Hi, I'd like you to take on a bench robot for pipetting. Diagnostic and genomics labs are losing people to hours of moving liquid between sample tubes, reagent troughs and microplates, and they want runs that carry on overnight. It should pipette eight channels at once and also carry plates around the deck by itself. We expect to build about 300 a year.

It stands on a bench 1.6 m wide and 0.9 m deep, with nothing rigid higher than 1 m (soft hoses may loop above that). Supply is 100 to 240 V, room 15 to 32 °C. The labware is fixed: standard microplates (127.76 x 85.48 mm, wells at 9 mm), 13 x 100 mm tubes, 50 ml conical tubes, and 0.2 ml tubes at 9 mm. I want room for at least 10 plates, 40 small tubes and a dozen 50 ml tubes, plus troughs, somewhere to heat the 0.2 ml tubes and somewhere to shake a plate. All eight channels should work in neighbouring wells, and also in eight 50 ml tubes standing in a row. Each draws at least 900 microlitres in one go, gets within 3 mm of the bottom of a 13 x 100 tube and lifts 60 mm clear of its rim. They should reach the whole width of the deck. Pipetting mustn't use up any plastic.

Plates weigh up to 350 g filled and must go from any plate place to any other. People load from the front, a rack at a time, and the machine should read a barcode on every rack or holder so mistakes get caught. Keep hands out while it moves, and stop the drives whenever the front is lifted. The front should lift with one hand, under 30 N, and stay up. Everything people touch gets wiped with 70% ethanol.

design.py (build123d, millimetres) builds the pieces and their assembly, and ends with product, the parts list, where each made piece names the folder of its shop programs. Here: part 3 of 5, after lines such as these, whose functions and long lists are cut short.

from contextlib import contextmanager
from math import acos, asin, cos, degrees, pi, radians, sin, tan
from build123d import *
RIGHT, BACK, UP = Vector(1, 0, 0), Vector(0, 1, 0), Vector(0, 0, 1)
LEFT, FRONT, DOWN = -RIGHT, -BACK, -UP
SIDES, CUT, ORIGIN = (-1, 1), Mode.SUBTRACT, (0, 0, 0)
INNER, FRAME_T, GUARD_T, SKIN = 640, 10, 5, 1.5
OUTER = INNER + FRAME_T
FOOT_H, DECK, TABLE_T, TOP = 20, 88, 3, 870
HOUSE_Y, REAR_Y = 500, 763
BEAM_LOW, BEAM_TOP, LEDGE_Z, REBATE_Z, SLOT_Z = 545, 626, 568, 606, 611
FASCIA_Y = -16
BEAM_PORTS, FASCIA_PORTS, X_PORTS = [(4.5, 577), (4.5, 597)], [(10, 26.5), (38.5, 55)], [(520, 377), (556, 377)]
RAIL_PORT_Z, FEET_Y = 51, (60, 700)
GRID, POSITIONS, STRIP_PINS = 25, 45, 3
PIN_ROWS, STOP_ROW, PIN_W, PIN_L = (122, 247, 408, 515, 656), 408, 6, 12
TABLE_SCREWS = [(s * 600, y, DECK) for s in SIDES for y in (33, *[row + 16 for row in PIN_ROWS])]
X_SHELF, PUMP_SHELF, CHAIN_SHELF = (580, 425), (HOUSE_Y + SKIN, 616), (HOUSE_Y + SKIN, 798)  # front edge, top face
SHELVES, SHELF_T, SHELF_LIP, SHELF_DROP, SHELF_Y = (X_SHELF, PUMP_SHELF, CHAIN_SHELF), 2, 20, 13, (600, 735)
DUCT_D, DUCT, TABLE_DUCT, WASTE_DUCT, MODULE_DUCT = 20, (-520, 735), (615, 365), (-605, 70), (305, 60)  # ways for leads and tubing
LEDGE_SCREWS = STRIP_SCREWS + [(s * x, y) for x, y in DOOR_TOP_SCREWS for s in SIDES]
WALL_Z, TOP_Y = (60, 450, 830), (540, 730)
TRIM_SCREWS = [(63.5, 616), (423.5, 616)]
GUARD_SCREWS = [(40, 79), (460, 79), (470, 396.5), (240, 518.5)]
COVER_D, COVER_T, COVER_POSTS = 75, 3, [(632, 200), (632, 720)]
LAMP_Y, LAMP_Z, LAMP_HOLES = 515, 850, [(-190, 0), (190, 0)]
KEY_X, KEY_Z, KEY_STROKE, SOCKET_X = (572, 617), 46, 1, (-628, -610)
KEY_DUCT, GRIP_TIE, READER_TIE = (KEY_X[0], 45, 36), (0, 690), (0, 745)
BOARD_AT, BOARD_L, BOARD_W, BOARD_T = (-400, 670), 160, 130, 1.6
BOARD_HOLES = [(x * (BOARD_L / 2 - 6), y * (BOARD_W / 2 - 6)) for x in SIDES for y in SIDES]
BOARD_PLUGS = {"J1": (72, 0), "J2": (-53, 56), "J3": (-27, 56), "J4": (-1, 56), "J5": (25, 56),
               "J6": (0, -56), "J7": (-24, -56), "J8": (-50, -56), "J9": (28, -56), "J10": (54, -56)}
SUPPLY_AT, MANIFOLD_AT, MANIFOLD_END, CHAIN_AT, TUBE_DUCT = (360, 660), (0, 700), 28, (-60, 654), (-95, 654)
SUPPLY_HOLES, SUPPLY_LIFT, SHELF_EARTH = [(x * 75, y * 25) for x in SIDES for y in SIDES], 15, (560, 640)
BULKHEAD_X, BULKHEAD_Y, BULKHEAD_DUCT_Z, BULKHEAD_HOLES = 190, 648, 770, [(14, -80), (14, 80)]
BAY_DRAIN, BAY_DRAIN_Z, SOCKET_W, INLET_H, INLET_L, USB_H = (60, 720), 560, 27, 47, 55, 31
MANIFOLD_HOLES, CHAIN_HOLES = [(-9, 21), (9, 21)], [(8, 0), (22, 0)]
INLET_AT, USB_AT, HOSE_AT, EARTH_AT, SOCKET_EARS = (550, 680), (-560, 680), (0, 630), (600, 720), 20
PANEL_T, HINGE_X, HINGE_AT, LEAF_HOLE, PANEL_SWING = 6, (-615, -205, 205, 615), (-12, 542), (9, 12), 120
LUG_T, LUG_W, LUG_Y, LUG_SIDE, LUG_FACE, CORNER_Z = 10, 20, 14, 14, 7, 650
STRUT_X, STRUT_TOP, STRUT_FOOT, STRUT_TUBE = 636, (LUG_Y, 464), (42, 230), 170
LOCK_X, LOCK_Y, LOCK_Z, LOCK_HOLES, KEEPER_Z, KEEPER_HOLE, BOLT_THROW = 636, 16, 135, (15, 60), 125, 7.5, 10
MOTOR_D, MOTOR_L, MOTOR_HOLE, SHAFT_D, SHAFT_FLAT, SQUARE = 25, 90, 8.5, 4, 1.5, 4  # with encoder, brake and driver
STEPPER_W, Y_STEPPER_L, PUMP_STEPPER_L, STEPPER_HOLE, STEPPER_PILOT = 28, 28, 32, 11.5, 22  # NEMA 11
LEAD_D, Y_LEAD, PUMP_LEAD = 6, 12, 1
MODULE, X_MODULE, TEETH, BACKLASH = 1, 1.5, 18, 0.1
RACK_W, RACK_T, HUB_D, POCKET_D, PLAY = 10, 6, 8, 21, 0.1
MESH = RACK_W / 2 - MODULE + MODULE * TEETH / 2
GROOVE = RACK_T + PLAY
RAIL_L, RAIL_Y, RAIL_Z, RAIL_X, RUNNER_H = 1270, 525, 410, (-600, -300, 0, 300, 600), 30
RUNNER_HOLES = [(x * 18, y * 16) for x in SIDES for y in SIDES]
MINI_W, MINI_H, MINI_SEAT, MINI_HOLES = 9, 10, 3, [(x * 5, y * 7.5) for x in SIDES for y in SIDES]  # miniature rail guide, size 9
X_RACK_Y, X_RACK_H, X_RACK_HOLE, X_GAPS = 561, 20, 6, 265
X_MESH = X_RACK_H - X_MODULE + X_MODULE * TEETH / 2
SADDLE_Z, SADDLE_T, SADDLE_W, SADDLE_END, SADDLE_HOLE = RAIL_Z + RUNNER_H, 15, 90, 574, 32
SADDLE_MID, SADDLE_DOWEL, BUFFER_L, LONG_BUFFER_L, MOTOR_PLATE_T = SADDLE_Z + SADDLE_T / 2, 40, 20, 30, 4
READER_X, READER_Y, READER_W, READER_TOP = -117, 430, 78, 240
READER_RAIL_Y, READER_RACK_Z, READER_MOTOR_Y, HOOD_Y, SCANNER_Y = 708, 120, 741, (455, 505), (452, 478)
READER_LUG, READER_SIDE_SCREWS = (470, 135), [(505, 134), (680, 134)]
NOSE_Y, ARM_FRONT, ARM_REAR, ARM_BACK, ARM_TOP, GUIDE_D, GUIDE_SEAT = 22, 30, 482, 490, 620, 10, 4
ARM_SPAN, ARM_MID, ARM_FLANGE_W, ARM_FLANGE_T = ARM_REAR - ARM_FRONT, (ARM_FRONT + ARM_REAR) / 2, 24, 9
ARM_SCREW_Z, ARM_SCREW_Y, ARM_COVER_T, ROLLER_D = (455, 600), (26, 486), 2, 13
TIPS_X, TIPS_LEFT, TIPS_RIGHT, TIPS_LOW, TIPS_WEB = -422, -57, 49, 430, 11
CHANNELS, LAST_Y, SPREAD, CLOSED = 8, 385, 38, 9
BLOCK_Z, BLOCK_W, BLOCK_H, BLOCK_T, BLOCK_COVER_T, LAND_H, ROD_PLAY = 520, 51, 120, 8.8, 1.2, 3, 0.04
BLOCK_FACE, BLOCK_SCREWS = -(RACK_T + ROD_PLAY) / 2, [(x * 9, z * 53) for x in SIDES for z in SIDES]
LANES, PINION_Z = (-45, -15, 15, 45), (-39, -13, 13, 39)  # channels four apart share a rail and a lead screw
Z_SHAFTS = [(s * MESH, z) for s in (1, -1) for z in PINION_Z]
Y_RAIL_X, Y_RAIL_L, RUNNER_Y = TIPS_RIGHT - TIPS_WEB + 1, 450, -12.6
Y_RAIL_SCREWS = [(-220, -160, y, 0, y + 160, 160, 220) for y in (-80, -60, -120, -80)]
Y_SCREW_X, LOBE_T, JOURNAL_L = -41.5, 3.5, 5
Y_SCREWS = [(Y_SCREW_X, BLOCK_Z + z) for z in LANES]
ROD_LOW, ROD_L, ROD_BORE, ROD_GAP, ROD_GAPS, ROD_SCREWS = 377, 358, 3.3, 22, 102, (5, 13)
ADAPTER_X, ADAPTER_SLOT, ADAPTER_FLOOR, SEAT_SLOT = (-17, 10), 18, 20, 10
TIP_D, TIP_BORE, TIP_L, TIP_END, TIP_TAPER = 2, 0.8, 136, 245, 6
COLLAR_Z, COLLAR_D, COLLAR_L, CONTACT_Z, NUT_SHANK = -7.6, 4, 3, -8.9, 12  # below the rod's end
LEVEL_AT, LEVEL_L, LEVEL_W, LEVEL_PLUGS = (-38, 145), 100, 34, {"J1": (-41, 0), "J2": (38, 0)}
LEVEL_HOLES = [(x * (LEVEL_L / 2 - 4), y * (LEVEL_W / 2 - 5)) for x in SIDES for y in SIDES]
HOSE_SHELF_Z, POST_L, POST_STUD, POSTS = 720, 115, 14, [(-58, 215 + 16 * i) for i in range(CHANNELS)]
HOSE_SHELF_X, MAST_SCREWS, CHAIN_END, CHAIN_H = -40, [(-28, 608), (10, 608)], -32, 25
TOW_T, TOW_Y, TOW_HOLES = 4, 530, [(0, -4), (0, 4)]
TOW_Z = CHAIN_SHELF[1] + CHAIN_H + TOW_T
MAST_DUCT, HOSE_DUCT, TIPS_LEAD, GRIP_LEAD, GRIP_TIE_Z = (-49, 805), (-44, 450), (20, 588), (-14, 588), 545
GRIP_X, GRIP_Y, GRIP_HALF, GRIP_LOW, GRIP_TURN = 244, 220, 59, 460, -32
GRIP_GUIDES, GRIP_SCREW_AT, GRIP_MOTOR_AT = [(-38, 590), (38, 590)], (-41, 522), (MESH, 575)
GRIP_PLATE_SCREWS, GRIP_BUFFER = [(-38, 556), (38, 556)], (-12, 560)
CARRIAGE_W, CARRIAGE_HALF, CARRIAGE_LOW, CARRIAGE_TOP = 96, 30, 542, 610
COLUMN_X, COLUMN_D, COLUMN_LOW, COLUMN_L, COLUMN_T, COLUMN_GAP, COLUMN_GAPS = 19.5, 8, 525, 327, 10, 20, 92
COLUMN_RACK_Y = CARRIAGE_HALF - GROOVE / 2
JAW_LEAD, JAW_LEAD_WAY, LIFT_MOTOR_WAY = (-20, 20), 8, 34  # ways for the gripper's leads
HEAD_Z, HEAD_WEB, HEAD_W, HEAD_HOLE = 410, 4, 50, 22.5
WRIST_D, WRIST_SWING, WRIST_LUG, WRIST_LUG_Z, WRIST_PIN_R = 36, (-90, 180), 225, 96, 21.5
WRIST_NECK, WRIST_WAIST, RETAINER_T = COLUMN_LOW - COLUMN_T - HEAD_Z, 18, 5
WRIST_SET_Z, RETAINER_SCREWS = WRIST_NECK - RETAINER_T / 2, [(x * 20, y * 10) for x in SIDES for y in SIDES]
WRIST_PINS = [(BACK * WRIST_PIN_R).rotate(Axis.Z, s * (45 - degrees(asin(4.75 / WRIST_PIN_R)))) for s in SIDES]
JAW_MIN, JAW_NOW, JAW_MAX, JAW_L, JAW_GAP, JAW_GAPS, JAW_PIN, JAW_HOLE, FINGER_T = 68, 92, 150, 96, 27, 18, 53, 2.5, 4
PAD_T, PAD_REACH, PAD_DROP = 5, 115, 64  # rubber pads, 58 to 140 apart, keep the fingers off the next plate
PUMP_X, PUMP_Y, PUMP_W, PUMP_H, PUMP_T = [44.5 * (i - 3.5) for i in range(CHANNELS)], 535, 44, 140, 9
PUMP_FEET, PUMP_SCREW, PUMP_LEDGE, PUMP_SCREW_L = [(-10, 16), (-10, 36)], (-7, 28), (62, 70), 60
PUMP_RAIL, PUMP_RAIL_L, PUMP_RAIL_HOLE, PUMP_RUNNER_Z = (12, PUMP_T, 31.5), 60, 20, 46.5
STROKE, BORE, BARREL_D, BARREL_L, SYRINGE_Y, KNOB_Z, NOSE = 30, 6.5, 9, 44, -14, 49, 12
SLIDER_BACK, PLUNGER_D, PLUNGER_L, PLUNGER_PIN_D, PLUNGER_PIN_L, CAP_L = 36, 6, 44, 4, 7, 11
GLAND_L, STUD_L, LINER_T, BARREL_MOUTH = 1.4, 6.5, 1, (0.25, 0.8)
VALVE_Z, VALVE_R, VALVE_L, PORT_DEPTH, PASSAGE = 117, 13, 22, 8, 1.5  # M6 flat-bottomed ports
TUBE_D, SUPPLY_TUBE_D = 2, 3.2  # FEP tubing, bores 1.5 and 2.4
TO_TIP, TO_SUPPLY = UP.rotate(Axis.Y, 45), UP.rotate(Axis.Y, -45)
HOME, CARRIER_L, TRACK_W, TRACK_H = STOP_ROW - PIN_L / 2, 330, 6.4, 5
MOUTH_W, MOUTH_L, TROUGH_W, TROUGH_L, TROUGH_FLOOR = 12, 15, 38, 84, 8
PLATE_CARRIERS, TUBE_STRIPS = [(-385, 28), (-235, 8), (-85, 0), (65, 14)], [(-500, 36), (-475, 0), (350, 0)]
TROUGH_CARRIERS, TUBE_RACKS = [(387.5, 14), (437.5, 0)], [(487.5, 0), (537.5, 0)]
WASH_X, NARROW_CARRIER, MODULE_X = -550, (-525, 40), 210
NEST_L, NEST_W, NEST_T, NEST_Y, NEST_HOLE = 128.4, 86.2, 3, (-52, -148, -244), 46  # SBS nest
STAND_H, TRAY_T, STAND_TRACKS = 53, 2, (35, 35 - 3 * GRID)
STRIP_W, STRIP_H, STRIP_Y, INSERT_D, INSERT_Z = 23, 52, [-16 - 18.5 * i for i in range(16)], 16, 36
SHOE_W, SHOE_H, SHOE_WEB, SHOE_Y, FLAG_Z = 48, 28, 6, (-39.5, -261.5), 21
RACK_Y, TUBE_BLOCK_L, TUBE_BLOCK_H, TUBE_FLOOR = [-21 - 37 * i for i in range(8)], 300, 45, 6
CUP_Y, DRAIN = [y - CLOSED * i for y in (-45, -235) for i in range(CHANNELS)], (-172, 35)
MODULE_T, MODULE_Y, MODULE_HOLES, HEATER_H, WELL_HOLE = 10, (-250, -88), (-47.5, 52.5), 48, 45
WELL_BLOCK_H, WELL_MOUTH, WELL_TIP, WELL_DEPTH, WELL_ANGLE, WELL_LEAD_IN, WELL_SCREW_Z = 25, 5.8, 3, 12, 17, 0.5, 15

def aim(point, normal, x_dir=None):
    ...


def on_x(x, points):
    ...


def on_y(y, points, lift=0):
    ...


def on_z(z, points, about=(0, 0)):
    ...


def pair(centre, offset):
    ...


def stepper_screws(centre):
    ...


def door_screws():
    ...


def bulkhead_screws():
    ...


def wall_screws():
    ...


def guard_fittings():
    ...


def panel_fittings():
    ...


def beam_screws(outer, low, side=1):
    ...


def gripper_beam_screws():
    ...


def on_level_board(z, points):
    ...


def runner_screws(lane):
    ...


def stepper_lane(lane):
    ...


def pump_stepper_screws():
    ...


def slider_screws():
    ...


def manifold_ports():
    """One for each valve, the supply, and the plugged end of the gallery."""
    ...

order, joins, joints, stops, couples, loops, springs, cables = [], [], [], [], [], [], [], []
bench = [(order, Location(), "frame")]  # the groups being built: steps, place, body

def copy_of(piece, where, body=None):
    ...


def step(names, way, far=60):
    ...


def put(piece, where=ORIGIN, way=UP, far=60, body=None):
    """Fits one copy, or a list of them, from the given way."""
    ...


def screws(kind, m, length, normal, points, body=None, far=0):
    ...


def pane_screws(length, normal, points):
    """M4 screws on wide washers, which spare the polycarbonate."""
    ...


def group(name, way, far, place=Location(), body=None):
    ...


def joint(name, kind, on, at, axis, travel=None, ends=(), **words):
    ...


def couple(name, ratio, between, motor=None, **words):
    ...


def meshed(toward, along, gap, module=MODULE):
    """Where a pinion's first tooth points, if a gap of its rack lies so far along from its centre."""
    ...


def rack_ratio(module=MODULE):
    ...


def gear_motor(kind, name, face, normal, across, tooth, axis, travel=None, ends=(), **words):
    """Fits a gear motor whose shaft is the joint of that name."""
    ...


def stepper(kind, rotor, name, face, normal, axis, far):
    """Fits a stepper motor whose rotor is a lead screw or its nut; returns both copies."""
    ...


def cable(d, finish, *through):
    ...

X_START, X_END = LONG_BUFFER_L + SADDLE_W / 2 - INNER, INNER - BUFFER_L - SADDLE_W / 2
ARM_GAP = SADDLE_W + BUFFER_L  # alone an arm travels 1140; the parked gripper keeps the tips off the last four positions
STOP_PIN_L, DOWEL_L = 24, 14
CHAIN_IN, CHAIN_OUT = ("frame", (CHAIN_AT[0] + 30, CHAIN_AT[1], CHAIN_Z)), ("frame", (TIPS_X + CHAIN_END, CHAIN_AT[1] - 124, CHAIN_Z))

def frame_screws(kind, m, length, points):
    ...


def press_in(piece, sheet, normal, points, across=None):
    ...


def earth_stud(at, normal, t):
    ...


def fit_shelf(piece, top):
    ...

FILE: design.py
def build_frame():
    put("Side frame", [(s * (INNER + FRAME_T / 2), 0, 0) for s in SIDES])
    press_in("Duct grommet", put("Fascia", way=FRONT, far=80), BACK, [KEY_DUCT])
    put("Deck rail", [(0, y, 0) for y in PIN_ROWS], DOWN, 80)
    put("X beam", way=BACK, far=300)
    frame_screws("Button", 5, 20, FASCIA_PORTS + X_PORTS + [(y, RAIL_PORT_Z) for y in PIN_ROWS])
    put("Foot", [(s * (INNER + FRAME_T / 2), y, FOOT_H) for s in SIDES for y in FEET_Y], DOWN)
    strips = [i - POSITIONS // STRIP_PINS // 2 for i in range(POSITIONS // STRIP_PINS)]
    for y in PIN_ROWS:
        put("Stop strip" if y == STOP_ROW else "Pin strip", [(i * STRIP_PINS * GRID, y, DECK - TABLE_T) for i in strips])
    put("Worktable", way=[UP * 20, FRONT * 800])
    screws("Sunk", 3, 8, UP, TABLE_SCREWS)
    press_in("Duct grommet", "Worktable-1", UP, on_z(DECK, [TABLE_DUCT, WASTE_DUCT, MODULE_DUCT]))
    put("X rack", (0, X_RACK_Y, RAIL_Z))
    screws("Button", 4, 12, BACK, [(x, X_RACK_Y + RACK_W, RAIL_Z + X_RACK_HOLE) for x in RAIL_X])
    for y, z, riders in ((RAIL_Y, RAIL_Z, {"tips x": TIPS_X, "gripper x": GRIP_X}), (READER_RAIL_Y, DECK, {"reader": READER_X})):
        step([copy_of("Rail", (0, y, z))] + [copy_of("Runner", (x, y, z), body) for body, x in riders.items()], UP)
        screws("Cap", 5, 20, UP, [(x, y, z + 9) for x in RAIL_X])  # every fifth hole, enough for these loads
    put("Nut M5", [aim((x, READER_RAIL_Y, DECK - TABLE_T), DOWN) for x in RAIL_X], DOWN, 20)
    for y, z, left in ((RAIL_Y, SADDLE_MID, "Long buffer"), (READER_RAIL_Y, READER_RACK_Z, "Buffer")):
        for s, piece in zip(SIDES, (left, "Buffer")):
            put(piece, aim((s * INNER, y, z), LEFT * s), LEFT * s, 15)
    for name, x, s in zip(("pause key", "power key"), KEY_X, (1, -1)):
        at = aim((x, FASCIA_Y, KEY_Z), FRONT, RIGHT * s)
        two = step([copy_of("Key switch", at), copy_of("Key", at, name)], FRONT)
        joint(name, "slide", "frame", at.position, BACK, [0, KEY_STROKE], [two, two], holds_by=two)
    put("Test socket", [aim((x, FASCIA_Y, KEY_Z - 8), FRONT) for x in SOCKET_X], FRONT)


def x_drive(name, x, face, normal, t, rack):
    tooth = meshed(DOWN, RIGHT, -x, X_MODULE)
    motor = name + " motor"
    gear_motor("Gear motor", motor, face, normal, RIGHT, tooth, BACK)
    screws("Sunk", 3, 8, normal, pair(Vector(face) + normal * t, RIGHT * MOTOR_HOLE))
    pinion = put("X pinion", aim(face, normal, tooth), normal, body=motor)
    screws("Set", 3, 5, tooth, [Vector(face) + normal * 8.5 + tooth * (SHAFT_FLAT + 5)], motor)
    couple(name, rack_ratio(X_MODULE), [rack, pinion])


def build_reader():
    floor, end = DECK + RUNNER_H, INNER - BUFFER_L - READER_W / 2
    with group("reader", UP, 60, Pos(X=READER_X), "reader"):
        put("Reader base")
        x_drive("reader", READER_X, (0, READER_MOTOR_Y, READER_RACK_Z + X_MESH), BACK, 3, "X rack-2")
        put("Scanner", (0, sum(SCANNER_Y) / 2, floor + 3), RIGHT)
        screws("Button", 3, 8, DOWN, [(0, y, floor) for y in SCANNER_Y])
    screws("Cap", 5, 8, UP, on_z(floor + 3, RUNNER_HOLES, (READER_X, READER_RAIL_Y)), "reader")
    with group("reader hood", [UP * 2, FRONT * 340], 0, Pos(X=READER_X), "reader"):
        side, hood = put("Reader side"), put("Reader hood")
        put("Lug", (-(READER_W + LUG_T) / 2, *READER_LUG), LEFT)
        screws("Button", 4, 8, RIGHT, pair((SKIN - READER_W / 2, *READER_LUG), UP * LUG_SIDE))
    screws("Button", 3, 8, UP, [(READER_X, y, READER_TOP) for y in HOOD_Y], "reader")
    for s in SIDES:
        screws("Button", 3, 8, RIGHT * s, on_x(READER_X + s * READER_W / 2, READER_SIDE_SCREWS), "reader")
    joint("reader", "slide", "frame", (READER_X, READER_RAIL_Y, floor), RIGHT, [-end - READER_X, end - READER_X],
          [(hood, "Buffer-2"), (side, "Buffer-3")])


def build_saddle(name, x):
    with group(name + " saddle", UP, 60, Pos(X=x), name):
        put("Motor plate")
        x_drive(name, x, (0, SADDLE_END + MOTOR_PLATE_T, RAIL_Z + X_MESH), FRONT, MOTOR_PLATE_T, "X rack-1")
        saddle = put("Saddle", way=FRONT)
        press_in("Dowel", saddle, FRONT, pair((0, ARM_BACK + 8, SADDLE_MID), RIGHT * SADDLE_DOWEL))
        screws("Button", 4, 12, BACK, pair((0, SADDLE_END + MOTOR_PLATE_T, SADDLE_MID), RIGHT * SADDLE_HOLE))
        if name == "tips x":
            put("Buffer", aim((SADDLE_W / 2, RAIL_Y, SADDLE_MID), RIGHT), RIGHT)
    screws("Button", 5, 20, UP, on_z(SADDLE_Z + SADDLE_T, RUNNER_HOLES, (x, RAIL_Y)), name)


def close_arm(nose, leads_at, beams):
    """Fits the lead screws, the nose plate and its roller; returns the lead screws."""
    leads = put("Y lead screw", [aim(at, BACK) for at in on_y(ARM_FRONT, leads_at)], FRONT, 480)
    put(nose, way=FRONT)
    screws("Sunk", 3, 14, FRONT, on_y(NOSE_Y, beams))
    put("Nut M3", [aim(at, BACK) for at in on_y(ARM_BACK, leads_at)], BACK, 10)
    arm, at = bench[-1][2], aim((0, NOSE_Y, LEDGE_Z + ROLLER_D / 2), FRONT)
    step([copy_of("Roller stud", at), copy_of("Roller", at, arm + " roller")], FRONT)
    joint(arm + " roller", "hinge", arm, at.position, BACK)
    return leads


def hang_arm(name, x):
    put("Cap screw M5x20", [aim(at, FRONT) for at in pair((x, ARM_REAR, SADDLE_MID), RIGHT * SADDLE_HOLE)],
        [FRONT * 25, LEFT * 13, DOWN * 150, FRONT * 520], body=name)


def channel_y(i):
    return LAST_Y - (CHANNELS - 1 - i) * SPREAD


def z_side(i):
    return 1 if Z_SHAFTS[i][0] > 0 else -1


def z_tooth(i):
    return meshed(LEFT * z_side(i), UP, ROD_LOW + ROD_GAP - BLOCK_Z - Z_SHAFTS[i][1])


def channel_turn(i):
    """Blocks of the two lower lanes are turned over, so that their runner and stepper lie behind them."""
    return Rot(X=180 * (LANES[i % len(LANES)] < 0))


def block_lane(i):
    return LANES.index(abs(LANES[i % len(LANES)]))


def on_block(i, points):
    return [(channel_turn(i) * Pos(Vector(at))).position for at in points]


def build_channel(i):
    """Returns its block, and what stands out furthest to the front and to the rear: the copy, and how far."""
    name, tip, lane, low = f"channel {i + 1}", f"tip {i + 1}", block_lane(i), ROD_LOW - BLOCK_Z
    place, (open_side,) = Vector(0, channel_y(i), BLOCK_Z), on_block(i, [FRONT])
    seat_at = (Y_SCREW_X, BLOCK_T / 2, stepper_lane(lane))
    with group(name, LEFT, 120, Pos(place), name):
        guide = put("Inner block" if lane == 2 else "Outer block", channel_turn(i))
        rod = put("Z rod", Pos(Z=low) * Rot(Z=90 - 90 * z_side(i)), open_side, body=tip)
        pinion = put("Z pinion", aim(*on_y(0, [Z_SHAFTS[i]]), FRONT, z_tooth(i)), open_side, body=tip + " pinion")
        put("Channel cover", channel_turn(i), open_side)
        screws("Sunk", 2, 8, open_side, on_block(i, on_y(BLOCK_FACE - BLOCK_COVER_T, BLOCK_SCREWS)))
        motor, _ = stepper("Y stepper", "Y stepper nut", name + " motor", on_block(i, [seat_at])[0] + open_side * LOBE_T, -open_side, BACK, 40)
        head, _ = screws("Cap", 2.5, 8, -open_side, on_block(i, stepper_screws(seat_at)))
        adapter, seat = put("Tip adapter", (0, 0, low), DOWN, body=tip), put("Tubing seat", (0, 0, low + ROD_L), body=tip)
        screws("Button", 3, 8, RIGHT, [(ADAPTER_X[1], 0, low + z) for z in (*ROD_SCREWS, ROD_L - SEAT_SLOT / 2)], tip)
        with group(tip, DOWN, 60, body=tip):
            joins.append([put("Tip", (0, 0, TIP_END - BLOCK_Z)), put("Tip collar", (0, 0, low + COLLAR_Z - COLLAR_L)), "solder"])
        put("Tip nut", aim((0, 0, low + COLLAR_Z - COLLAR_L - NUT_SHANK), DOWN), DOWN, TIP_L, tip)
        put("Level contact", aim((-COLLAR_D / 2, 0, low + CONTACT_Z), LEFT), LEFT, 20, tip)
        joint(tip, "slide", name, ORIGIN, UP, [BLOCK_H / 2 - low - ROD_L + SEAT_SLOT, -BLOCK_H / 2 - low - ADAPTER_SLOT],
              [(seat, guide), (adapter, guide)], after={"tips x": (PLATE_CARRIERS[0][0] + PLATE_CARRIERS[1][0]) / 2 - TIPS_X})
        joint(tip + " pinion", "hinge", name, *on_y(0, [Z_SHAFTS[i]]), BACK * z_side(i))
        couple(tip + " pinion", 1, [pinion, f"Drive shaft-{i + 1}"], tip + " motor")
        couple(tip, rack_ratio(), [rod, pinion], tip + " pinion")
    screws("Sunk", 3, 6, LEFT, [place + at for at in on_block(i, runner_screws(lane))], name, far=6.5)
    ends = [(motor, Y_STEPPER_L + LOBE_T - BLOCK_T / 2), (head, BLOCK_T / 2 + 2.5)]
    return guide, dict(zip(SIDES, ends if open_side.Y < 0 else ends[::-1]))


def channel_ends(channels, side, plate, wall):
    """Each channel's travel and stop, when all close up against the nose or the back plate."""
    ends, gap, neighbour = {}, -BLOCK_T, plate
    for i in range(CHANNELS)[::-side]:
        guide, (foremost, reach) = channels[i][0], channels[i][1][side]
        gap, stop = max((gap + BLOCK_T, (guide, neighbour)), (reach, (foremost, plate)))
        ends[i], neighbour = (wall - side * gap - channel_y(i), stop), guide
    return ends


def drive_channels(channels, leads):
    """Each channel has a Y drive of its own, so the tips take any pitch from 9 up with no linkage"""
    front, rear = channel_ends(channels, -1, "Tip arm nose-1", ARM_FRONT), channel_ends(channels, 1, "Tip arm back-1", ARM_REAR)
    for i in range(CHANNELS):
        name, lane = f"channel {i + 1}", i % len(LANES)
        parked = {f"channel {k + 1}": ends[k][0] for ends, s in ((front, -1), (rear, 1)) for k in ends if (k - i) * s > 0}
        travel, met = zip(front[i], rear[i])
        joint(name, "slide", "tips x", (Y_RAIL_X - MINI_H / 2, channel_y(i), BLOCK_Z + LANES[lane]), BACK, list(travel), met, after=parked)
        couple(name, Y_LEAD / 360, [leads[LANES.index(stepper_lane(lane))], f"Y stepper nut-{i + 1}"], starts=6)


def build_tip_arm():
    with group("pipetting arm", FRONT, 600, Pos(X=TIPS_X), "tips x"):
        put("Tip arm beam", (0, ARM_MID, 0))
        for lane, (_, z) in enumerate(Y_SCREWS):
            riders = {f"channel {i + 1}": channel_y(i) + on_block(i, [(0, RUNNER_Y, 0)])[0].Y for i in range(lane, CHANNELS, len(LANES))}
            step([copy_of("Y rail", aim((Y_RAIL_X, ARM_MID, z), LEFT, BACK)),
                  *[copy_of("Y runner", aim((Y_RAIL_X, y, z), LEFT, BACK), body) for body, y in riders.items()]], LEFT)
            screws("Cap", 3, 8, LEFT, [(Y_RAIL_X - MINI_SEAT, ARM_MID + y, z) for y in Y_RAIL_SCREWS[lane]])
        channels, beams = [build_channel(i) for i in range(CHANNELS)], beam_screws(TIPS_RIGHT, TIPS_LOW)
        with group("z drives", BACK, 60):
            press_in("Grommet", put("Tip arm back"), BACK, on_y(ARM_BACK, [TIPS_LEAD]))
            for i, face in enumerate(on_y(ARM_BACK, Z_SHAFTS, BLOCK_Z)):
                gear_motor("Z motor", f"tip {i + 1} motor", face, FRONT, UP, z_tooth(i), BACK * z_side(i))
            screws("Sunk", 3, 14, FRONT, [at for face in on_y(ARM_REAR, Z_SHAFTS, BLOCK_Z) for at in pair(face, UP * MOTOR_HOLE)])
        screws("Sunk", 3, 14, BACK, on_y(ARM_BACK, beams))
        for i, (x, z) in enumerate(Z_SHAFTS):
            with group(f"drive shaft {i + 1}", FRONT, 480, body=f"tip {i + 1} motor"):
                shaft = put("Drive shaft", aim((x, ARM_BACK, BLOCK_Z + z), FRONT, z_tooth(i)))
                joins.append([put("Shaft journal", aim((x, ARM_FRONT, BLOCK_Z + z), FRONT, z_tooth(i)), FRONT), shaft, "press"])
        drive_channels(channels, close_arm("Tip arm nose", Y_SCREWS, beams))
        with group("tubing shelf", LEFT, 80):
            tray = put("Tubing shelf")
            press_in("Duct grommet", tray, UP, [(*HOSE_DUCT, HOSE_SHELF_Z)])
            joins.extend([post, tray, "press"] for post in put("Standoff", on_level_board(ARM_TOP, LEVEL_HOLES), DOWN))
            put("Level board", Pos(*LEVEL_AT, ARM_TOP + 10) * Rot(Z=90), LEFT)
            screws("Button", 3, 8, UP, on_level_board(ARM_TOP + 10 + BOARD_T, LEVEL_HOLES))
        screws("Button", 3, 8, UP, [(HOSE_SHELF_X, y, ARM_TOP + 3) for y in ARM_SCREW_Y])
        put("Post bar", (0, 0, HOSE_SHELF_Z - 3), LEFT)
        put("Tubing post", on_z(HOSE_SHELF_Z, POSTS))
        press_in("Duct grommet", put("Mast", way=BACK), FRONT, on_y(ARM_BACK, [MAST_DUCT]))
        screws("Button", 3, 8, BACK, on_y(ARM_BACK + ARM_COVER_T, MAST_SCREWS))
        put("Chain bracket", aim((CHAIN_END + 9, TOW_Y, TOW_Z), DOWN, RIGHT), DOWN)
        screws("Button", 3, 5, UP, on_z(TOW_Z + ARM_COVER_T, TOW_HOLES, (CHAIN_END + 9, TOW_Y)))
        put("Tip arm side", Pos(X=TIPS_LEFT), LEFT)
        screws("Button", 3, 8, LEFT, [(TIPS_LEFT - ARM_COVER_T, y, z) for y in ARM_SCREW_Y for z in ARM_SCREW_Z])
    hang_arm("tips x", TIPS_X)
    joint("tips x", "slide", "frame", (TIPS_X, RAIL_Y, SADDLE_Z), RIGHT, [X_START - TIPS_X, X_END - ARM_GAP - TIPS_X],
          [("Saddle-1", "Long buffer-1"), ("Buffer-4", "Saddle-2")], after={"wrist": -GRIP_TURN, "gripper x": X_END - GRIP_X})


def build_gripper_head():
    middle, low = -HEAD_WEB - GROOVE / 2, -HEAD_WEB - GROOVE
    tooth = meshed(BACK, RIGHT, JAW_NOW / 2 - JAW_GAP)
    with group("gripper head", DOWN, 60, Pos(Z=HEAD_Z) * Rot(Z=GRIP_TURN), "wrist"):
        body = put("Gripper body")
        gear_motor("Gripper motor", "right jaw motor", ORIGIN, DOWN, RIGHT, tooth, DOWN)
        screws("Sunk", 3, 8, DOWN, pair((0, 0, -HEAD_WEB), RIGHT * MOTOR_HOLE))
        pinion = put("Pinion", aim((0, 0, middle), DOWN, tooth), DOWN, body="right jaw motor")
        for name, s in zip(("left", "right"), SIDES):
            jaw, end = name + " jaw", Vector(s * JAW_NOW / 2, s * MESH, middle)
            rack = put("Jaw rack", aim(end, LEFT * s, FRONT * s), DOWN, body=jaw)
            pin, = screws("Cap", 2, 5, DOWN, [end + LEFT * s * JAW_PIN + DOWN * RACK_T / 2], jaw)
            blade = put(name.title() + " finger", (end.X - FINGER_T * (s < 0), 0, middle), RIGHT * s, body=jaw)
            joins.append([put("Finger pad", aim((end.X, -PAD_REACH, middle - PAD_DROP), LEFT * s, BACK), LEFT * s, 20, jaw), blade, "glue"])
            screws("Cap", 2.5, 10, RIGHT * s, pair(end + RIGHT * s * FINGER_T, BACK * JAW_HOLE), jaw)
            joint(jaw, "slide", "wrist", end, RIGHT * s, [(JAW_MIN - JAW_NOW) / 2, (JAW_MAX - JAW_NOW) / 2],
                  [(blade, body), (pin, "Gripper cover-1")])
            couple(jaw, rack_ratio(), [rack, pinion], "right jaw motor")
        put("Gripper cover", (0, 0, low), DOWN)
        put("Wrist")
        screws("Cap", 3, 18, UP, pair((0, 0, 4), RIGHT * HEAD_HOLE))

def build_gripper_carriage():
    face, foot = CARRIAGE_HALF + MOTOR_PLATE_T, COLUMN_LOW - COLUMN_T
    tooth, flat = meshed(LEFT, UP, COLUMN_LOW + COLUMN_GAP - GRIP_MOTOR_AT[1]), RIGHT.rotate(Axis.Z, GRIP_TURN)
    with group("gripper carriage", FRONT, 300, Pos(Y=GRIP_Y), "gripper y"):
        put("Drive plate")
        gear_motor("Gripper motor", "gripper z motor", *on_y(face, [GRIP_MOTOR_AT]), FRONT, UP, tooth, BACK)
        screws("Sunk", 3, 8, FRONT, pair(*on_y(CARRIAGE_HALF, [GRIP_MOTOR_AT]), UP * MOTOR_HOLE))
        _, nut = stepper("Y stepper", "Y stepper nut", "gripper y motor", *on_y(CARRIAGE_HALF, [GRIP_SCREW_AT]), BACK, BACK, 40)
        screws("Cap", 2.5, 8, BACK, stepper_screws(*on_y(face, [GRIP_SCREW_AT])))
        pinion = put("Pinion", aim(*on_y(COLUMN_RACK_Y, [GRIP_MOTOR_AT]), FRONT, tooth), FRONT, body="gripper z motor")
        rack = put("Column rack", (0, COLUMN_RACK_Y, COLUMN_LOW), FRONT, body="gripper z")
        carriage = put("Gripper carriage", way=FRONT)
        screws("Button", 4, 16, BACK, on_y(face, GRIP_PLATE_SCREWS))
        with group("column", DOWN, 400, body="gripper z"):
            base = put("Column foot", (0, 0, foot))
            press_in("Small grommet", base, DOWN, [(*JAW_LEAD, foot)])
            pins = put("Stop pin", [at + UP * (COLUMN_LOW - STOP_PIN_L) for at in WRIST_PINS], DOWN)
            joins.extend([pin, base, "press"] for pin in pins)
            gear_motor("Gear motor", "wrist", (0, 0, COLUMN_LOW), DOWN, BACK, flat, UP, [a - GRIP_TURN for a in WRIST_SWING],
                       [("Cap screw M3x4-1", pin) for pin in pins[::-1]])
            screws("Sunk", 3, 8, DOWN, pair((0, 0, COLUMN_LOW - HEAD_WEB), BACK * MOTOR_HOLE))
            put("Column rod", pair((0, 0, COLUMN_LOW), RIGHT * COLUMN_X))
            screws("Sunk", 4, 16, DOWN, pair((0, 0, foot), RIGHT * COLUMN_X))
        with group("column cap", UP, 60, Pos(Z=COLUMN_LOW + COLUMN_L), "gripper z"):
            cap = put("Column cap")
            press_in("Grommet", cap, UP, [(0, 0, COLUMN_T)])
            press_in("Small grommet", cap, UP, [(*JAW_LEAD, COLUMN_T)])
        screws("Button", 4, 16, UP, pair((0, 0, COLUMN_LOW + COLUMN_L + COLUMN_T), RIGHT * COLUMN_X), "gripper z")
        for way, z in ((DOWN, foot), (UP, COLUMN_LOW + COLUMN_L + COLUMN_T)):
            screws("Cap", 3, 16, way, [(0, COLUMN_RACK_Y, z)], "gripper z")
        joint("gripper z", "slide", "gripper y", (0, 0, CARRIAGE_TOP), UP, [CARRIAGE_TOP - COLUMN_LOW - COLUMN_L, CARRIAGE_LOW - COLUMN_LOW],
              [(cap, carriage), (base, carriage)], after={"gripper x": PLATE_CARRIERS[3][0] - GRIP_X, "gripper y": 60, "wrist": -GRIP_TURN})
        couple("gripper z", rack_ratio(), [rack, pinion])
        build_gripper_head()
        screws("Set", 4, 6, flat, [flat * (SHAFT_FLAT + 6) + UP * (HEAD_Z + WRIST_SET_Z)], "wrist", far=40)
        put("Wrist retainer", (0, 0, foot - RETAINER_T), FRONT, body="gripper z")
        for at in on_z(foot - RETAINER_T, RETAINER_SCREWS):
            put("Sunk screw M3x14", aim(at, DOWN), [DOWN * 30, RIGHT * 4 * at[0]], body="gripper z")
        lug = flat.rotate(Axis.Z, WRIST_LUG)
        screws("Cap", 3, 4, lug, [lug * WRIST_D / 2 + UP * (HEAD_Z + WRIST_LUG_Z)], "wrist")
    return nut


def build_gripper_arm():
    with group("gripper arm", FRONT, 600, Pos(X=GRIP_X), "gripper x"):
        back = put("Gripper arm back")
        press_in("Grommet", back, BACK, on_y(ARM_BACK, [GRIP_LEAD]))
        press_in("Cable tie", back, BACK, [(GRIP_LEAD[0], ARM_BACK, GRIP_TIE_Z)], UP)
        buffer = put("Buffer", aim(*on_y(ARM_REAR, [GRIP_BUFFER]), FRONT), FRONT)
        put("Guide shaft", [aim(at, BACK) for at in on_y(ARM_FRONT, GRIP_GUIDES)], FRONT)
        nut = build_gripper_carriage()
        for s in SIDES:
            put("Gripper arm beam", Pos(Y=ARM_MID) * Rot(Z=90 - 90 * s), RIGHT * s)
        screws("Sunk", 3, 14, BACK, on_y(ARM_BACK, gripper_beam_screws()))
        couple("gripper y", Y_LEAD / 360, [*close_arm("Gripper arm nose", [GRIP_SCREW_AT], gripper_beam_screws()), nut], starts=6)
        joint("gripper y", "slide", "gripper x", (0, GRIP_Y, GRIP_GUIDES[0][1]), BACK,
              [ARM_FRONT + CARRIAGE_HALF - GRIP_Y, ARM_REAR - BUFFER_L - MOTOR_PLATE_T - CARRIAGE_HALF - GRIP_Y],
              [("Gripper carriage-1", "Gripper arm nose-1"), ("Drive plate-1", buffer)], after={"wrist": 180 - GRIP_TURN, "gripper z": -60})
    hang_arm("gripper x", GRIP_X)
    joint("gripper x", "slide", "frame", (GRIP_X, RAIL_Y, SADDLE_Z), RIGHT, [X_START + ARM_GAP - GRIP_X, X_END - GRIP_X],
          [("Saddle-2", "Buffer-4"), ("Saddle-2", "Buffer-1")], after={"tips x": X_START - TIPS_X, "wrist": -GRIP_TURN})


def build_pump(i):
    plunger, valve = f"plunger {i + 1}", f"valve {i + 1}"
    centre, cap_z = Vector(0, SYRINGE_Y, VALVE_Z), VALVE_Z - VALVE_R + PORT_DEPTH - CAP_L
    with group(f"pump {i + 1}", UP, 200, Pos(PUMP_X[i], PUMP_Y, PUMP_SHELF[1])):
        chassis = put("Pump chassis")
        _, runner = step([copy_of("Pump rail", aim(PUMP_RAIL, BACK, UP)),
                          copy_of("Pump runner", aim((*PUMP_RAIL[:2], PUMP_RUNNER_Z), BACK, UP), plunger)], BACK)
        for at in pair(Vector(PUMP_RAIL) + BACK * MINI_SEAT, UP * PUMP_RAIL_HOLE):
            screws("Cap", 3, 8, BACK, [at])
        bench[-1][0][-1]["aside"] = {runner: DOWN * STROKE}  # the runner is slid off the upper hole
        with group(f"slider {i + 1}", BACK, 60, body=plunger):
            slider, nut = put("Pump slider"), put("Pump nut", (*PUMP_SCREW, KNOB_Z + NOSE / 2))
        bench[-1][0][-1]["aside"] = {runner: DOWN * STROKE}  # and out of the nose's way
        _, lead = stepper("Pump stepper", "Pump lead screw", plunger + " motor", (*PUMP_SCREW, PUMP_LEDGE[1]), DOWN, DOWN, PUMP_H)
        screws("Cap", 2.5, 12, DOWN, pump_stepper_screws())
        screws("Cap", 3, 20, BACK, slider_screws(), plunger)
        gear_motor("Valve motor", valve, (0, PUMP_T, VALVE_Z), FRONT, UP, RIGHT, BACK)
        screws("Sunk", 3, 14, FRONT, pair((0, 0, VALVE_Z), UP * MOTOR_HOLE))
        with group(f"syringe {i + 1}", FRONT, 40):
            put("Valve body", (0, 0, VALVE_Z))
            put("Valve plug", aim((0, 0, VALVE_Z), FRONT, RIGHT), BACK, body=valve)
            with group(f"barrel {i + 1}", DOWN, 20, Pos(0, SYRINGE_Y, cap_z)):
                barrel = put("Barrel", (0, 0, -LINER_T - BARREL_L))
                joins.append([put("Barrel liner"), barrel, "press"])
                joins.append([put("Barrel cap"), barrel, "glue"])
            with group(plunger, DOWN, 60, Pos(0, SYRINGE_Y, KNOB_Z - NOSE / 2), plunger):
                put("Plunger")
                put("Plunger O-ring", (0, 0, PLUNGER_L + GLAND_L / 2))
                put("Plunger seal", (0, 0, PLUNGER_L))
            for way in (TO_TIP, TO_SUPPLY):
                put("Fitting", aim(centre + way * VALVE_R, way), way)
        screws("Cap", 3, 30, FRONT, pair((0, -VALVE_L, VALVE_Z), RIGHT * MOTOR_HOLE))
        put("Thumb screw", aim((0, SYRINGE_Y + PLUNGER_PIN_L / 2, KNOB_Z), FRONT), FRONT, body=plunger)
        joint(plunger, "slide", "frame", (PUMP_RAIL[0], PUMP_T + MINI_H / 2, PUMP_RUNNER_Z), UP, [-STROKE, 0], [(slider, chassis)] * 2)
        couple(plunger, PUMP_LEAD / 360, [nut, lead])


def build_housing():
    top, wall = PUMP_SHELF[1], REAR_Y + SKIN
    with group("x shelf", BACK, 200):
        tray = fit_shelf("X shelf", X_SHELF[1])
        press_in("Cable tie", tray, UP, [(*GRIP_TIE, X_SHELF[1])], RIGHT)
        press_in("Cable tie", tray, DOWN, [(*READER_TIE, X_SHELF[1] - SHELF_T)], RIGHT)
    with group("pump bay", BACK, 300):
        tray = fit_shelf("Pump shelf", top)
        press_in("Clinch nut M4", tray, BACK, on_y(PUMP_SHELF[0] + SHELF_T, door_screws()))
        press_in("Clinch nut M4", tray, DOWN, on_z(top - SHELF_T, MANIFOLD_HOLES, MANIFOLD_AT) + on_z(top - SHELF_T, bulkhead_screws()))
        press_in("Clinch nut M6", tray, DOWN, [(*BAY_DRAIN, top - SHELF_T)])
        put("Hose barb", aim((*BAY_DRAIN, top - SHELF_T - 4), DOWN), DOWN)
        earth_stud((*SHELF_EARTH, top), UP, SHELF_T)
        joins.extend([post, tray, "press"] for post in put("Standoff", on_z(top - SHELF_T, BOARD_HOLES, BOARD_AT), DOWN))
        for i, x in enumerate(PUMP_X):
            build_pump(i)
            screws("Button", 4, 8, DOWN, on_z(top - SHELF_T, PUMP_FEET, (x, PUMP_Y)))
        put("Controller board", (*BOARD_AT, top + 8))
        screws("Button", 3, 8, UP, on_z(top + 8 + BOARD_T, BOARD_HOLES, BOARD_AT))
        put("Spacer", on_z(top, SUPPLY_HOLES, SUPPLY_AT))
        put("Power supply", (*SUPPLY_AT, top + SUPPLY_LIFT))
        screws("Button", 4, 22, DOWN, on_z(top - SHELF_T, SUPPLY_HOLES, SUPPLY_AT))
        with group("distributor", UP, 200, Pos(*MANIFOLD_AT, top)):
            put("Distributor")
            for mouth, way in manifold_ports():
                put("Supply fitting" if way == BACK else "Port plug" if way == FRONT else "Fitting", aim(mouth, way), way)
        screws("Cap", 4, 25, UP, on_z(top + 20, MANIFOLD_HOLES, MANIFOLD_AT))
        for s in SIDES:
            bulkhead = put("Bulkhead", Pos(s * BULKHEAD_X, BULKHEAD_Y) * Rot(Z=90 - 90 * s), far=200)
            press_in("Duct grommet", bulkhead, LEFT * s, [(s * BULKHEAD_X, BULKHEAD_Y, BULKHEAD_DUCT_Z)])
        screws("Button", 4, 8, UP, on_z(top + SKIN, bulkhead_screws()))
    with group("chain shelf", UP, 100):
        tray, under = fit_shelf("Chain shelf", CHAIN_SHELF[1]), CHAIN_SHELF[1] - SHELF_T
        press_in("Clinch nut M4", tray, DOWN, on_z(under, CHAIN_HOLES, CHAIN_AT) + on_z(under, LEDGE_SCREWS))
        press_in("Duct grommet", tray, UP, [(*TUBE_DUCT, CHAIN_SHELF[1])])
    frame_screws("Button", 4, 16, [(y, z - SHELF_DROP) for _, z in SHELVES for y in SHELF_Y])
    put("Cable chain", (*CHAIN_AT, CHAIN_SHELF[1]))
    screws("Button", 4, 8, UP, on_z(CHAIN_SHELF[1] + 3, CHAIN_HOLES, CHAIN_AT))
    for s, name in zip(SIDES, ("left", "right")):
        with group(name + " end cover", RIGHT * s, 60):
            cover = put("End cover", Pos(s * OUTER, 0, (TOP + FOOT_H) / 2) * Rot(Y=90 - 90 * s))
            posts = put("Cover post", [aim(at, RIGHT * s) for at in on_x(s * OUTER, COVER_POSTS)], LEFT * s, 100)
            joins.extend([post, cover, "glue"] for post in posts)
        screws("Button", 4, 20, LEFT * s, on_x(s * INNER, COVER_POSTS))
    with group("rear wall", BACK, 60):
        put("Rear wall")
        put("X rack", (0, REAR_Y - RACK_W / 2, READER_RACK_Z), FRONT)
        screws("Button", 4, 8, BACK, on_y(wall, [(x, READER_RACK_Z + X_RACK_HOLE) for x in RAIL_X]))
        earth_stud(*on_y(REAR_Y, [EARTH_AT]), FRONT, SKIN)
        press_in("Grommet", "Rear wall-1", BACK, on_y(wall, [HOSE_AT]))
        press_in("Duct grommet", "Rear wall-1", BACK, [(BAY_DRAIN[0], wall, BAY_DRAIN_Z)])
        for piece, at in zip(("Mains inlet", "USB socket"), on_y(wall, [INLET_AT, USB_AT])):
            press_in("Clinch nut M3", "Rear wall-1", FRONT, pair(Vector(at) + FRONT * SKIN, RIGHT * SOCKET_EARS))
            put(piece, aim(at, BACK, RIGHT), BACK, 70)
            screws("Button", 3, 8, BACK, pair(Vector(at) + BACK * 3, RIGHT * SOCKET_EARS))
    screws("Button", 4, 8, BACK, on_y(wall, wall_screws()))
    for piece in ("Pump bezel", "Left door", "Right door", "Bezel strip"):
        put(piece, way=FRONT)
    screws("Button", 4, 8, FRONT, on_y(HOUSE_Y, door_screws()))
    screws("Button", 4, 8, UP, on_z(CHAIN_SHELF[1] + SKIN, LEDGE_SCREWS))
    with group("top cover", UP, 60):
        cover = put("Top cover")
        joins.append([put("Lamp lens", (0, HOUSE_Y, LAMP_Z), FRONT), cover, "glue"])
        put("Status lamp", aim((0, LAMP_Y, TOP - SKIN), DOWN, RIGHT), DOWN)
        screws("Button", 3, 8, UP, on_z(TOP, LAMP_HOLES, (0, LAMP_Y)))
    screws("Button", 4, 8, UP, [(s * (INNER + FRAME_T / 2), y, TOP) for s in SIDES for y in TOP_Y])


def build_guards():
    for s, name in zip(SIDES, ("left", "right")):
        out, pane, turn = RIGHT * s, (s * (OUTER + GUARD_T / 2) - GUARD_T / 2, 0, 0), Rot(Z=90 - 90 * s)
        with group(name + " guard", [UP * (BOLT_THROW + 2), out * 60], 0):
            put("Lower guard", pane)
            put("Lug", (s * (OUTER - LUG_T / 2), *STRUT_FOOT), -out)
            at = Pos(s * LOCK_X, LOCK_Y, LOCK_Z) * turn
            two = step([copy_of("Lock", at), copy_of("Lock bolt", at, name + " bolt")], -out)
            joint(name + " bolt", "slide", "frame", at.position, UP, [0, BOLT_THROW], [two, two], holds_by=two)
            pane_screws(12, out, on_x(s * (OUTER + GUARD_T), guard_fittings()))
        put("Upper guard", pane, out)
        put("Lug", (s * (OUTER - LUG_T / 2), LUG_Y, CORNER_Z), FRONT)
        pane_screws(12, out, on_x(s * (OUTER + GUARD_T), GUARD_SCREWS + [(LUG_Y, CORNER_Z)]))
        put("Side trim", Pos(s * OUTER, (TRIM_SCREWS[0][0] + TRIM_SCREWS[1][0]) / 2) * turn, out)
        screws("Cap", 4, 25, -out, on_x(s * INNER, TRIM_SCREWS))
    guard = put("Front guard")
    joins.extend([guard, f"Upper guard-{n}", "glue"] for n in (1, 2))
    pane_screws(12, FRONT, [(s * (OUTER - LUG_T / 2), -GUARD_T, CORNER_Z + LUG_FACE) for s in SIDES])


def build_panel():
    leaf_x = [x + s * LEAF_HOLE[0] for x in HINGE_X for s in SIDES]
    with group("front panel", FRONT, 80, body="panel"):
        put("Front panel")
        for x in HINGE_X:
            step([copy_of("Hinge", (x, *HINGE_AT), "frame"), copy_of("Hinge leaf", (x, *HINGE_AT))], FRONT)
        pane_screws(14, BACK, [(x, 0, HINGE_AT[1] - LEAF_HOLE[1]) for x in leaf_x])
        put("Front beam", way=BACK, body="frame")
        screws("Button", 4, 22, BACK, [(x, 10, HINGE_AT[1] + LEAF_HOLE[1]) for x in leaf_x], "frame")
        put("Keeper", [(s * LOCK_X, 0, KEEPER_Z) for s in SIDES], BACK)
        put("Lug", [(s * (OUTER - 1 - LUG_T / 2), *STRUT_TOP) for s in SIDES], BACK)
        pane_screws(14, FRONT, on_y(-PANEL_T, panel_fittings()))
    frame_screws("Button", 5, 20, BEAM_PORTS)


def fit_struts():  # past centre they press the panel shut
    for s, name in zip(SIDES, ("left", "right")):
        way = [LEFT * s * 30, BACK * 30, UP * 700]
        top, foot = [Vector(at) for at in on_x(s * STRUT_X, [STRUT_TOP, STRUT_FOOT])]
        tube, rod, along = name + " strut", name + " strut rod", (foot - top).normalized()
        strut, _ = step([copy_of("Gas spring", aim(top, along, RIGHT), tube), copy_of("Gas spring rod", aim(foot, -along, RIGHT), rod)], way)
        put("Strut pivot", aim((s * (INNER - 1), *STRUT_TOP), LEFT * s), way, body="panel")
        put("Strut pivot", aim((s * INNER, *STRUT_FOOT), LEFT * s), way)
        joint(tube, "hinge", "panel", top, RIGHT)
        joint(rod, "slide", tube, top, along)
        loops.append({"between": [rod, "frame"], "at": foot, "axis": RIGHT})
        springs.append({"copy": strut, "from": ["frame", foot], "to": ["panel", top]})
    joint("panel", "hinge", "frame", (0, *HINGE_AT), LEFT, [0, PANEL_SWING],
          [("Front panel-1", "Lower guard-1"), ("Gas spring rod-1", "Gas spring-1")],
          after={"left bolt": BOLT_THROW, "right bolt": BOLT_THROW}, holds_by=["Gas spring-1", "Gas spring rod-1"])


@contextmanager
def carrier(name, x, short=0):
    """A carrier that slides over the deck pins to its stop, and is drawn out under the front panel."""
    with group(name, FRONT, 450, Pos(x, HOME - short, DECK), name):
        yield
        joint(name, "slide", "frame", ORIGIN, FRONT, [-short, CARRIER_L], loose=True)


def flag():
    put("Flag", way=BACK)
    screws("Button", 3, 8, BACK, [(0, 2, FLAG_Z)])


def lay(piece, where, on):
    joins.append([put(piece, where, far=80), on, "rests"])


def load_deck():
    floor = STAND_H + TRAY_T + NEST_T
    with group("wash station", [UP * 10, FRONT * 450], 0, Pos(WASH_X, HOME, DECK)):
        lay("Wash station", ORIGIN, "Worktable-1")
        put("Hose barb", aim((-STRIP_W / 2, *DRAIN), LEFT), LEFT)
    with carrier("narrow carrier", *NARROW_CARRIER):
        put("Narrow shoe")
        flag()
    for n, at in enumerate(TUBE_STRIPS, 1):
        with carrier(f"tube strip {n}", *at):
            strip = put("Tube strip")
            joins.extend([insert, strip, "press"] for insert in put("Tube insert", [(0, y, INSERT_Z) for y in STRIP_Y]))
            flag()
    for n, at in enumerate(PLATE_CARRIERS, 1):
        with carrier(f"plate carrier {n}", *at):
            put("Carrier stand")
            put("Carrier tray", (0, 0, STAND_H))
            nests = put("Nest", [(0, y, STAND_H + TRAY_T) for y in NEST_Y])
            screws("Sunk", 3, 10, UP, [(s * NEST_HOLE, y, floor) for y in NEST_Y for s in SIDES])
            if n == 3:
                lay("Magnet plate 96", (0, NEST_Y[1], floor), nests[1])
            if n == 4:
                lay("Plate lid", (0, NEST_Y[0], floor), nests[0])
                put("Magnet plate 24", (0, NEST_Y[2], floor), body="plate")
                joint("plate", "slide", "plate carrier 4", (0, NEST_Y[2], floor), UP, [0, 20], loose=True)
    with group("modules", [UP * 10, FRONT * 450], 0, Pos(MODULE_X, HOME, DECK)):
        lay("Module base", ORIGIN, "Worktable-1")
        for piece, y in zip(("Heater", "Shaker"), MODULE_Y):
            put(piece, (0, y, MODULE_T))
            screws("Sunk", 3, 14, DOWN, [(x, y, 0) for x in MODULE_HOLES])
        put("Well block", (0, MODULE_Y[0], MODULE_T + HEATER_H))
        screws("Cap", 2, 20, UP, pair((0, MODULE_Y[0], MODULE_T + HEATER_H + WELL_SCREW_Z), RIGHT * WELL_HOLE), far=40)
    for n, at in enumerate(TROUGH_CARRIERS, 1):
        with carrier(f"trough carrier {n}", *at):
            put("Shoe")
            flag()
            holder = put("Trough holder", (0, 0, SHOE_H))
            screws("Button", 3, 12, DOWN, [(0, y, SHOE_H - SHOE_WEB) for y in SHOE_Y], far=40)
            lay("Trough", (0, NEST_Y[0], SHOE_H + TROUGH_FLOOR), holder)
    for n, at in enumerate(TUBE_RACKS, 1):
        with carrier(f"tube rack {n}", *at):
            put("Shoe")
            flag()
            rack = put("Tube block", (0, 0, SHOE_H))
            screws("Button", 3, 12, DOWN, [(0, y, SHOE_H - SHOE_WEB) for y in SHOE_Y], far=40)
            joins.append([put("Rack shield", (0, -TUBE_BLOCK_L, SHOE_H)), rack, "glue"])
            for y in RACK_Y[:-1]:
                lay("Sample tube", (0, y, SHOE_H + TUBE_FLOOR), rack)


def lay_tubing():  # supply and waste hoses end short of their cans on the floor
    manifold, fan = Vector(*MANIFOLD_AT, PUMP_SHELF[1]), Vector(TIPS_X + HOSE_DUCT[0], HOSE_DUCT[1], HOSE_SHELF_Z - 10)
    to_chain = [("frame", (*TUBE_DUCT, CHAIN_SHELF[1] + z), UP) for z in (-12, 4)] + [(*CHAIN_IN, RIGHT)]
    for i, (x, y) in enumerate(POSTS):
        post, rod = Vector(TIPS_X + x, y, HOSE_SHELF_Z + POST_L), Vector(TIPS_X, channel_y(i), ROD_LOW + ROD_L + SEAT_SLOT)
        across = Vector(rod.X - post.X, rod.Y - post.Y).normalized()
        crown = (post + rod) / 2 + UP * (150 + 4 * i) + LEFT * (28 - 4 * i)
        cable(5, "black rubber", ("tips x", post, UP), ("tips x", crown, across), (f"tip {i + 1}", rod, DOWN))
        cable(TUBE_D, "clear", (f"tip {i + 1}", rod, DOWN), (f"tip {i + 1}", (rod.X, rod.Y, ROD_LOW + COLLAR_Z), DOWN))
        # The level coax: up the rod, through the sleeve, and down the post to the level board
        lead(*along(f"tip {i + 1}", *[(rod.X + dx, rod.Y, ROD_LOW + z) for dx, z in ((-19, CONTACT_Z), (-22, CONTACT_Z), (-22, ROD_SCREWS[0]),
                                                                                   (-1.1, ROD_SCREWS[0]))], rod + LEFT * 1.1), d=1)
        (px, py, pz), = on_level_board(ARM_TOP + 10 + BOARD_T, [(LEVEL_PLUGS["J2"][0], 2.54 * (i - 3.5))])
        lead(*along("tips x", post, (post.X, y, 700), (post.X + 10 + 2 * i, y, 700), (TIPS_X + px, py, 660), (TIPS_X + px, py, pz)), d=1)
        foot = post + DOWN * (POST_L + POST_STUD)
        cable(TUBE_D, "clear", ("tips x", fan, DOWN), ("tips x", (fan.X, fan.Y - 12, foot.Z - 10), FRONT),
              ("tips x", (fan.X, y + 20, foot.Z - 10), FRONT), ("tips x", foot, UP), ("tips x", post, UP))
        valve, (mouth, way) = Vector(PUMP_X[i], PUMP_Y + SYRINGE_Y, PUMP_SHELF[1] + VALVE_Z), manifold_ports()[i]
        to_supply = [("frame", manifold + mouth + way * out, -way) for out in (30, 7)]
        for port, end in ((TO_SUPPLY, to_supply), (TO_TIP, to_chain)):
            cable(TUBE_D, "clear", ("frame", valve + port * (VALVE_R + 7), port), ("frame", valve + port * 28 + Vector(0, 30, 12), BACK),
                  ("frame", valve + port * 28 + Vector(0, 110, 10), BACK), *end)
    x, z = TIPS_X + MAST_DUCT[0], MAST_DUCT[1]
    lead(CHAIN_OUT, *along("tips x", (x, CHAIN_OUT[1][1], z), (x, HOSE_DUCT[1], z), fan), d=8)  # the eight tubes in one sleeve
    cable(SUPPLY_TUBE_D, "clear", ("frame", manifold + Vector(0, MANIFOLD_END + 7, 10), BACK), ("frame", (HOSE_AT[0], REAR_Y + 6, HOSE_AT[1]), BACK))
    cable(9, "clear", ("frame", (*BAY_DRAIN, PUMP_SHELF[1] - 14), DOWN), ("frame", (BAY_DRAIN[0], REAR_Y + 6, BAY_DRAIN_Z), BACK))
    cable(9, "clear", ("frame", (WASH_X - STRIP_W / 2 - 8, HOME + DRAIN[0], DECK + DRAIN[1]), LEFT), ("frame", (-605, 120, DECK + 6), FRONT),
          ("frame", (*WASTE_DUCT, DECK), DOWN), ("frame", (*WASTE_DUCT, 10), DOWN))


def lead(*through, d=3.5, finish="black rubber"):
    """A multi-core lead by (body, point) pairs, rounded at its corners."""
    route = []
    for n, ((body, a), (next_body, b)) in enumerate(zip(through, through[1:]), 2):
        run = Vector(b) - Vector(a)
        way, bend = run.normalized(), min(20, run.length / 3)
        route += [(body, Vector(a) + way * bend * (n > 2), way), (next_body, Vector(b) - way * bend * (n < len(through)), way)]
    cable(d, finish, *route)


def along(body, *points):
    return [(body, point) for point in points]


def rolling_bend(x, y, upper, lower):
    """The bend of a flat cable whose moving end is at y, and which is long enough to follow it to the arm's nose."""
    return [(x, (y + ARM_FRONT) / 2, z) for z in (upper, lower)]


def plug(name):
    x, y = BOARD_AT[0] + BOARD_PLUGS[name][0], BOARD_AT[1] + BOARD_PLUGS[name][1]
    return along("frame", (x, y, PUMP_SHELF[1] + 8 + BOARD_T), (x, y, 680))
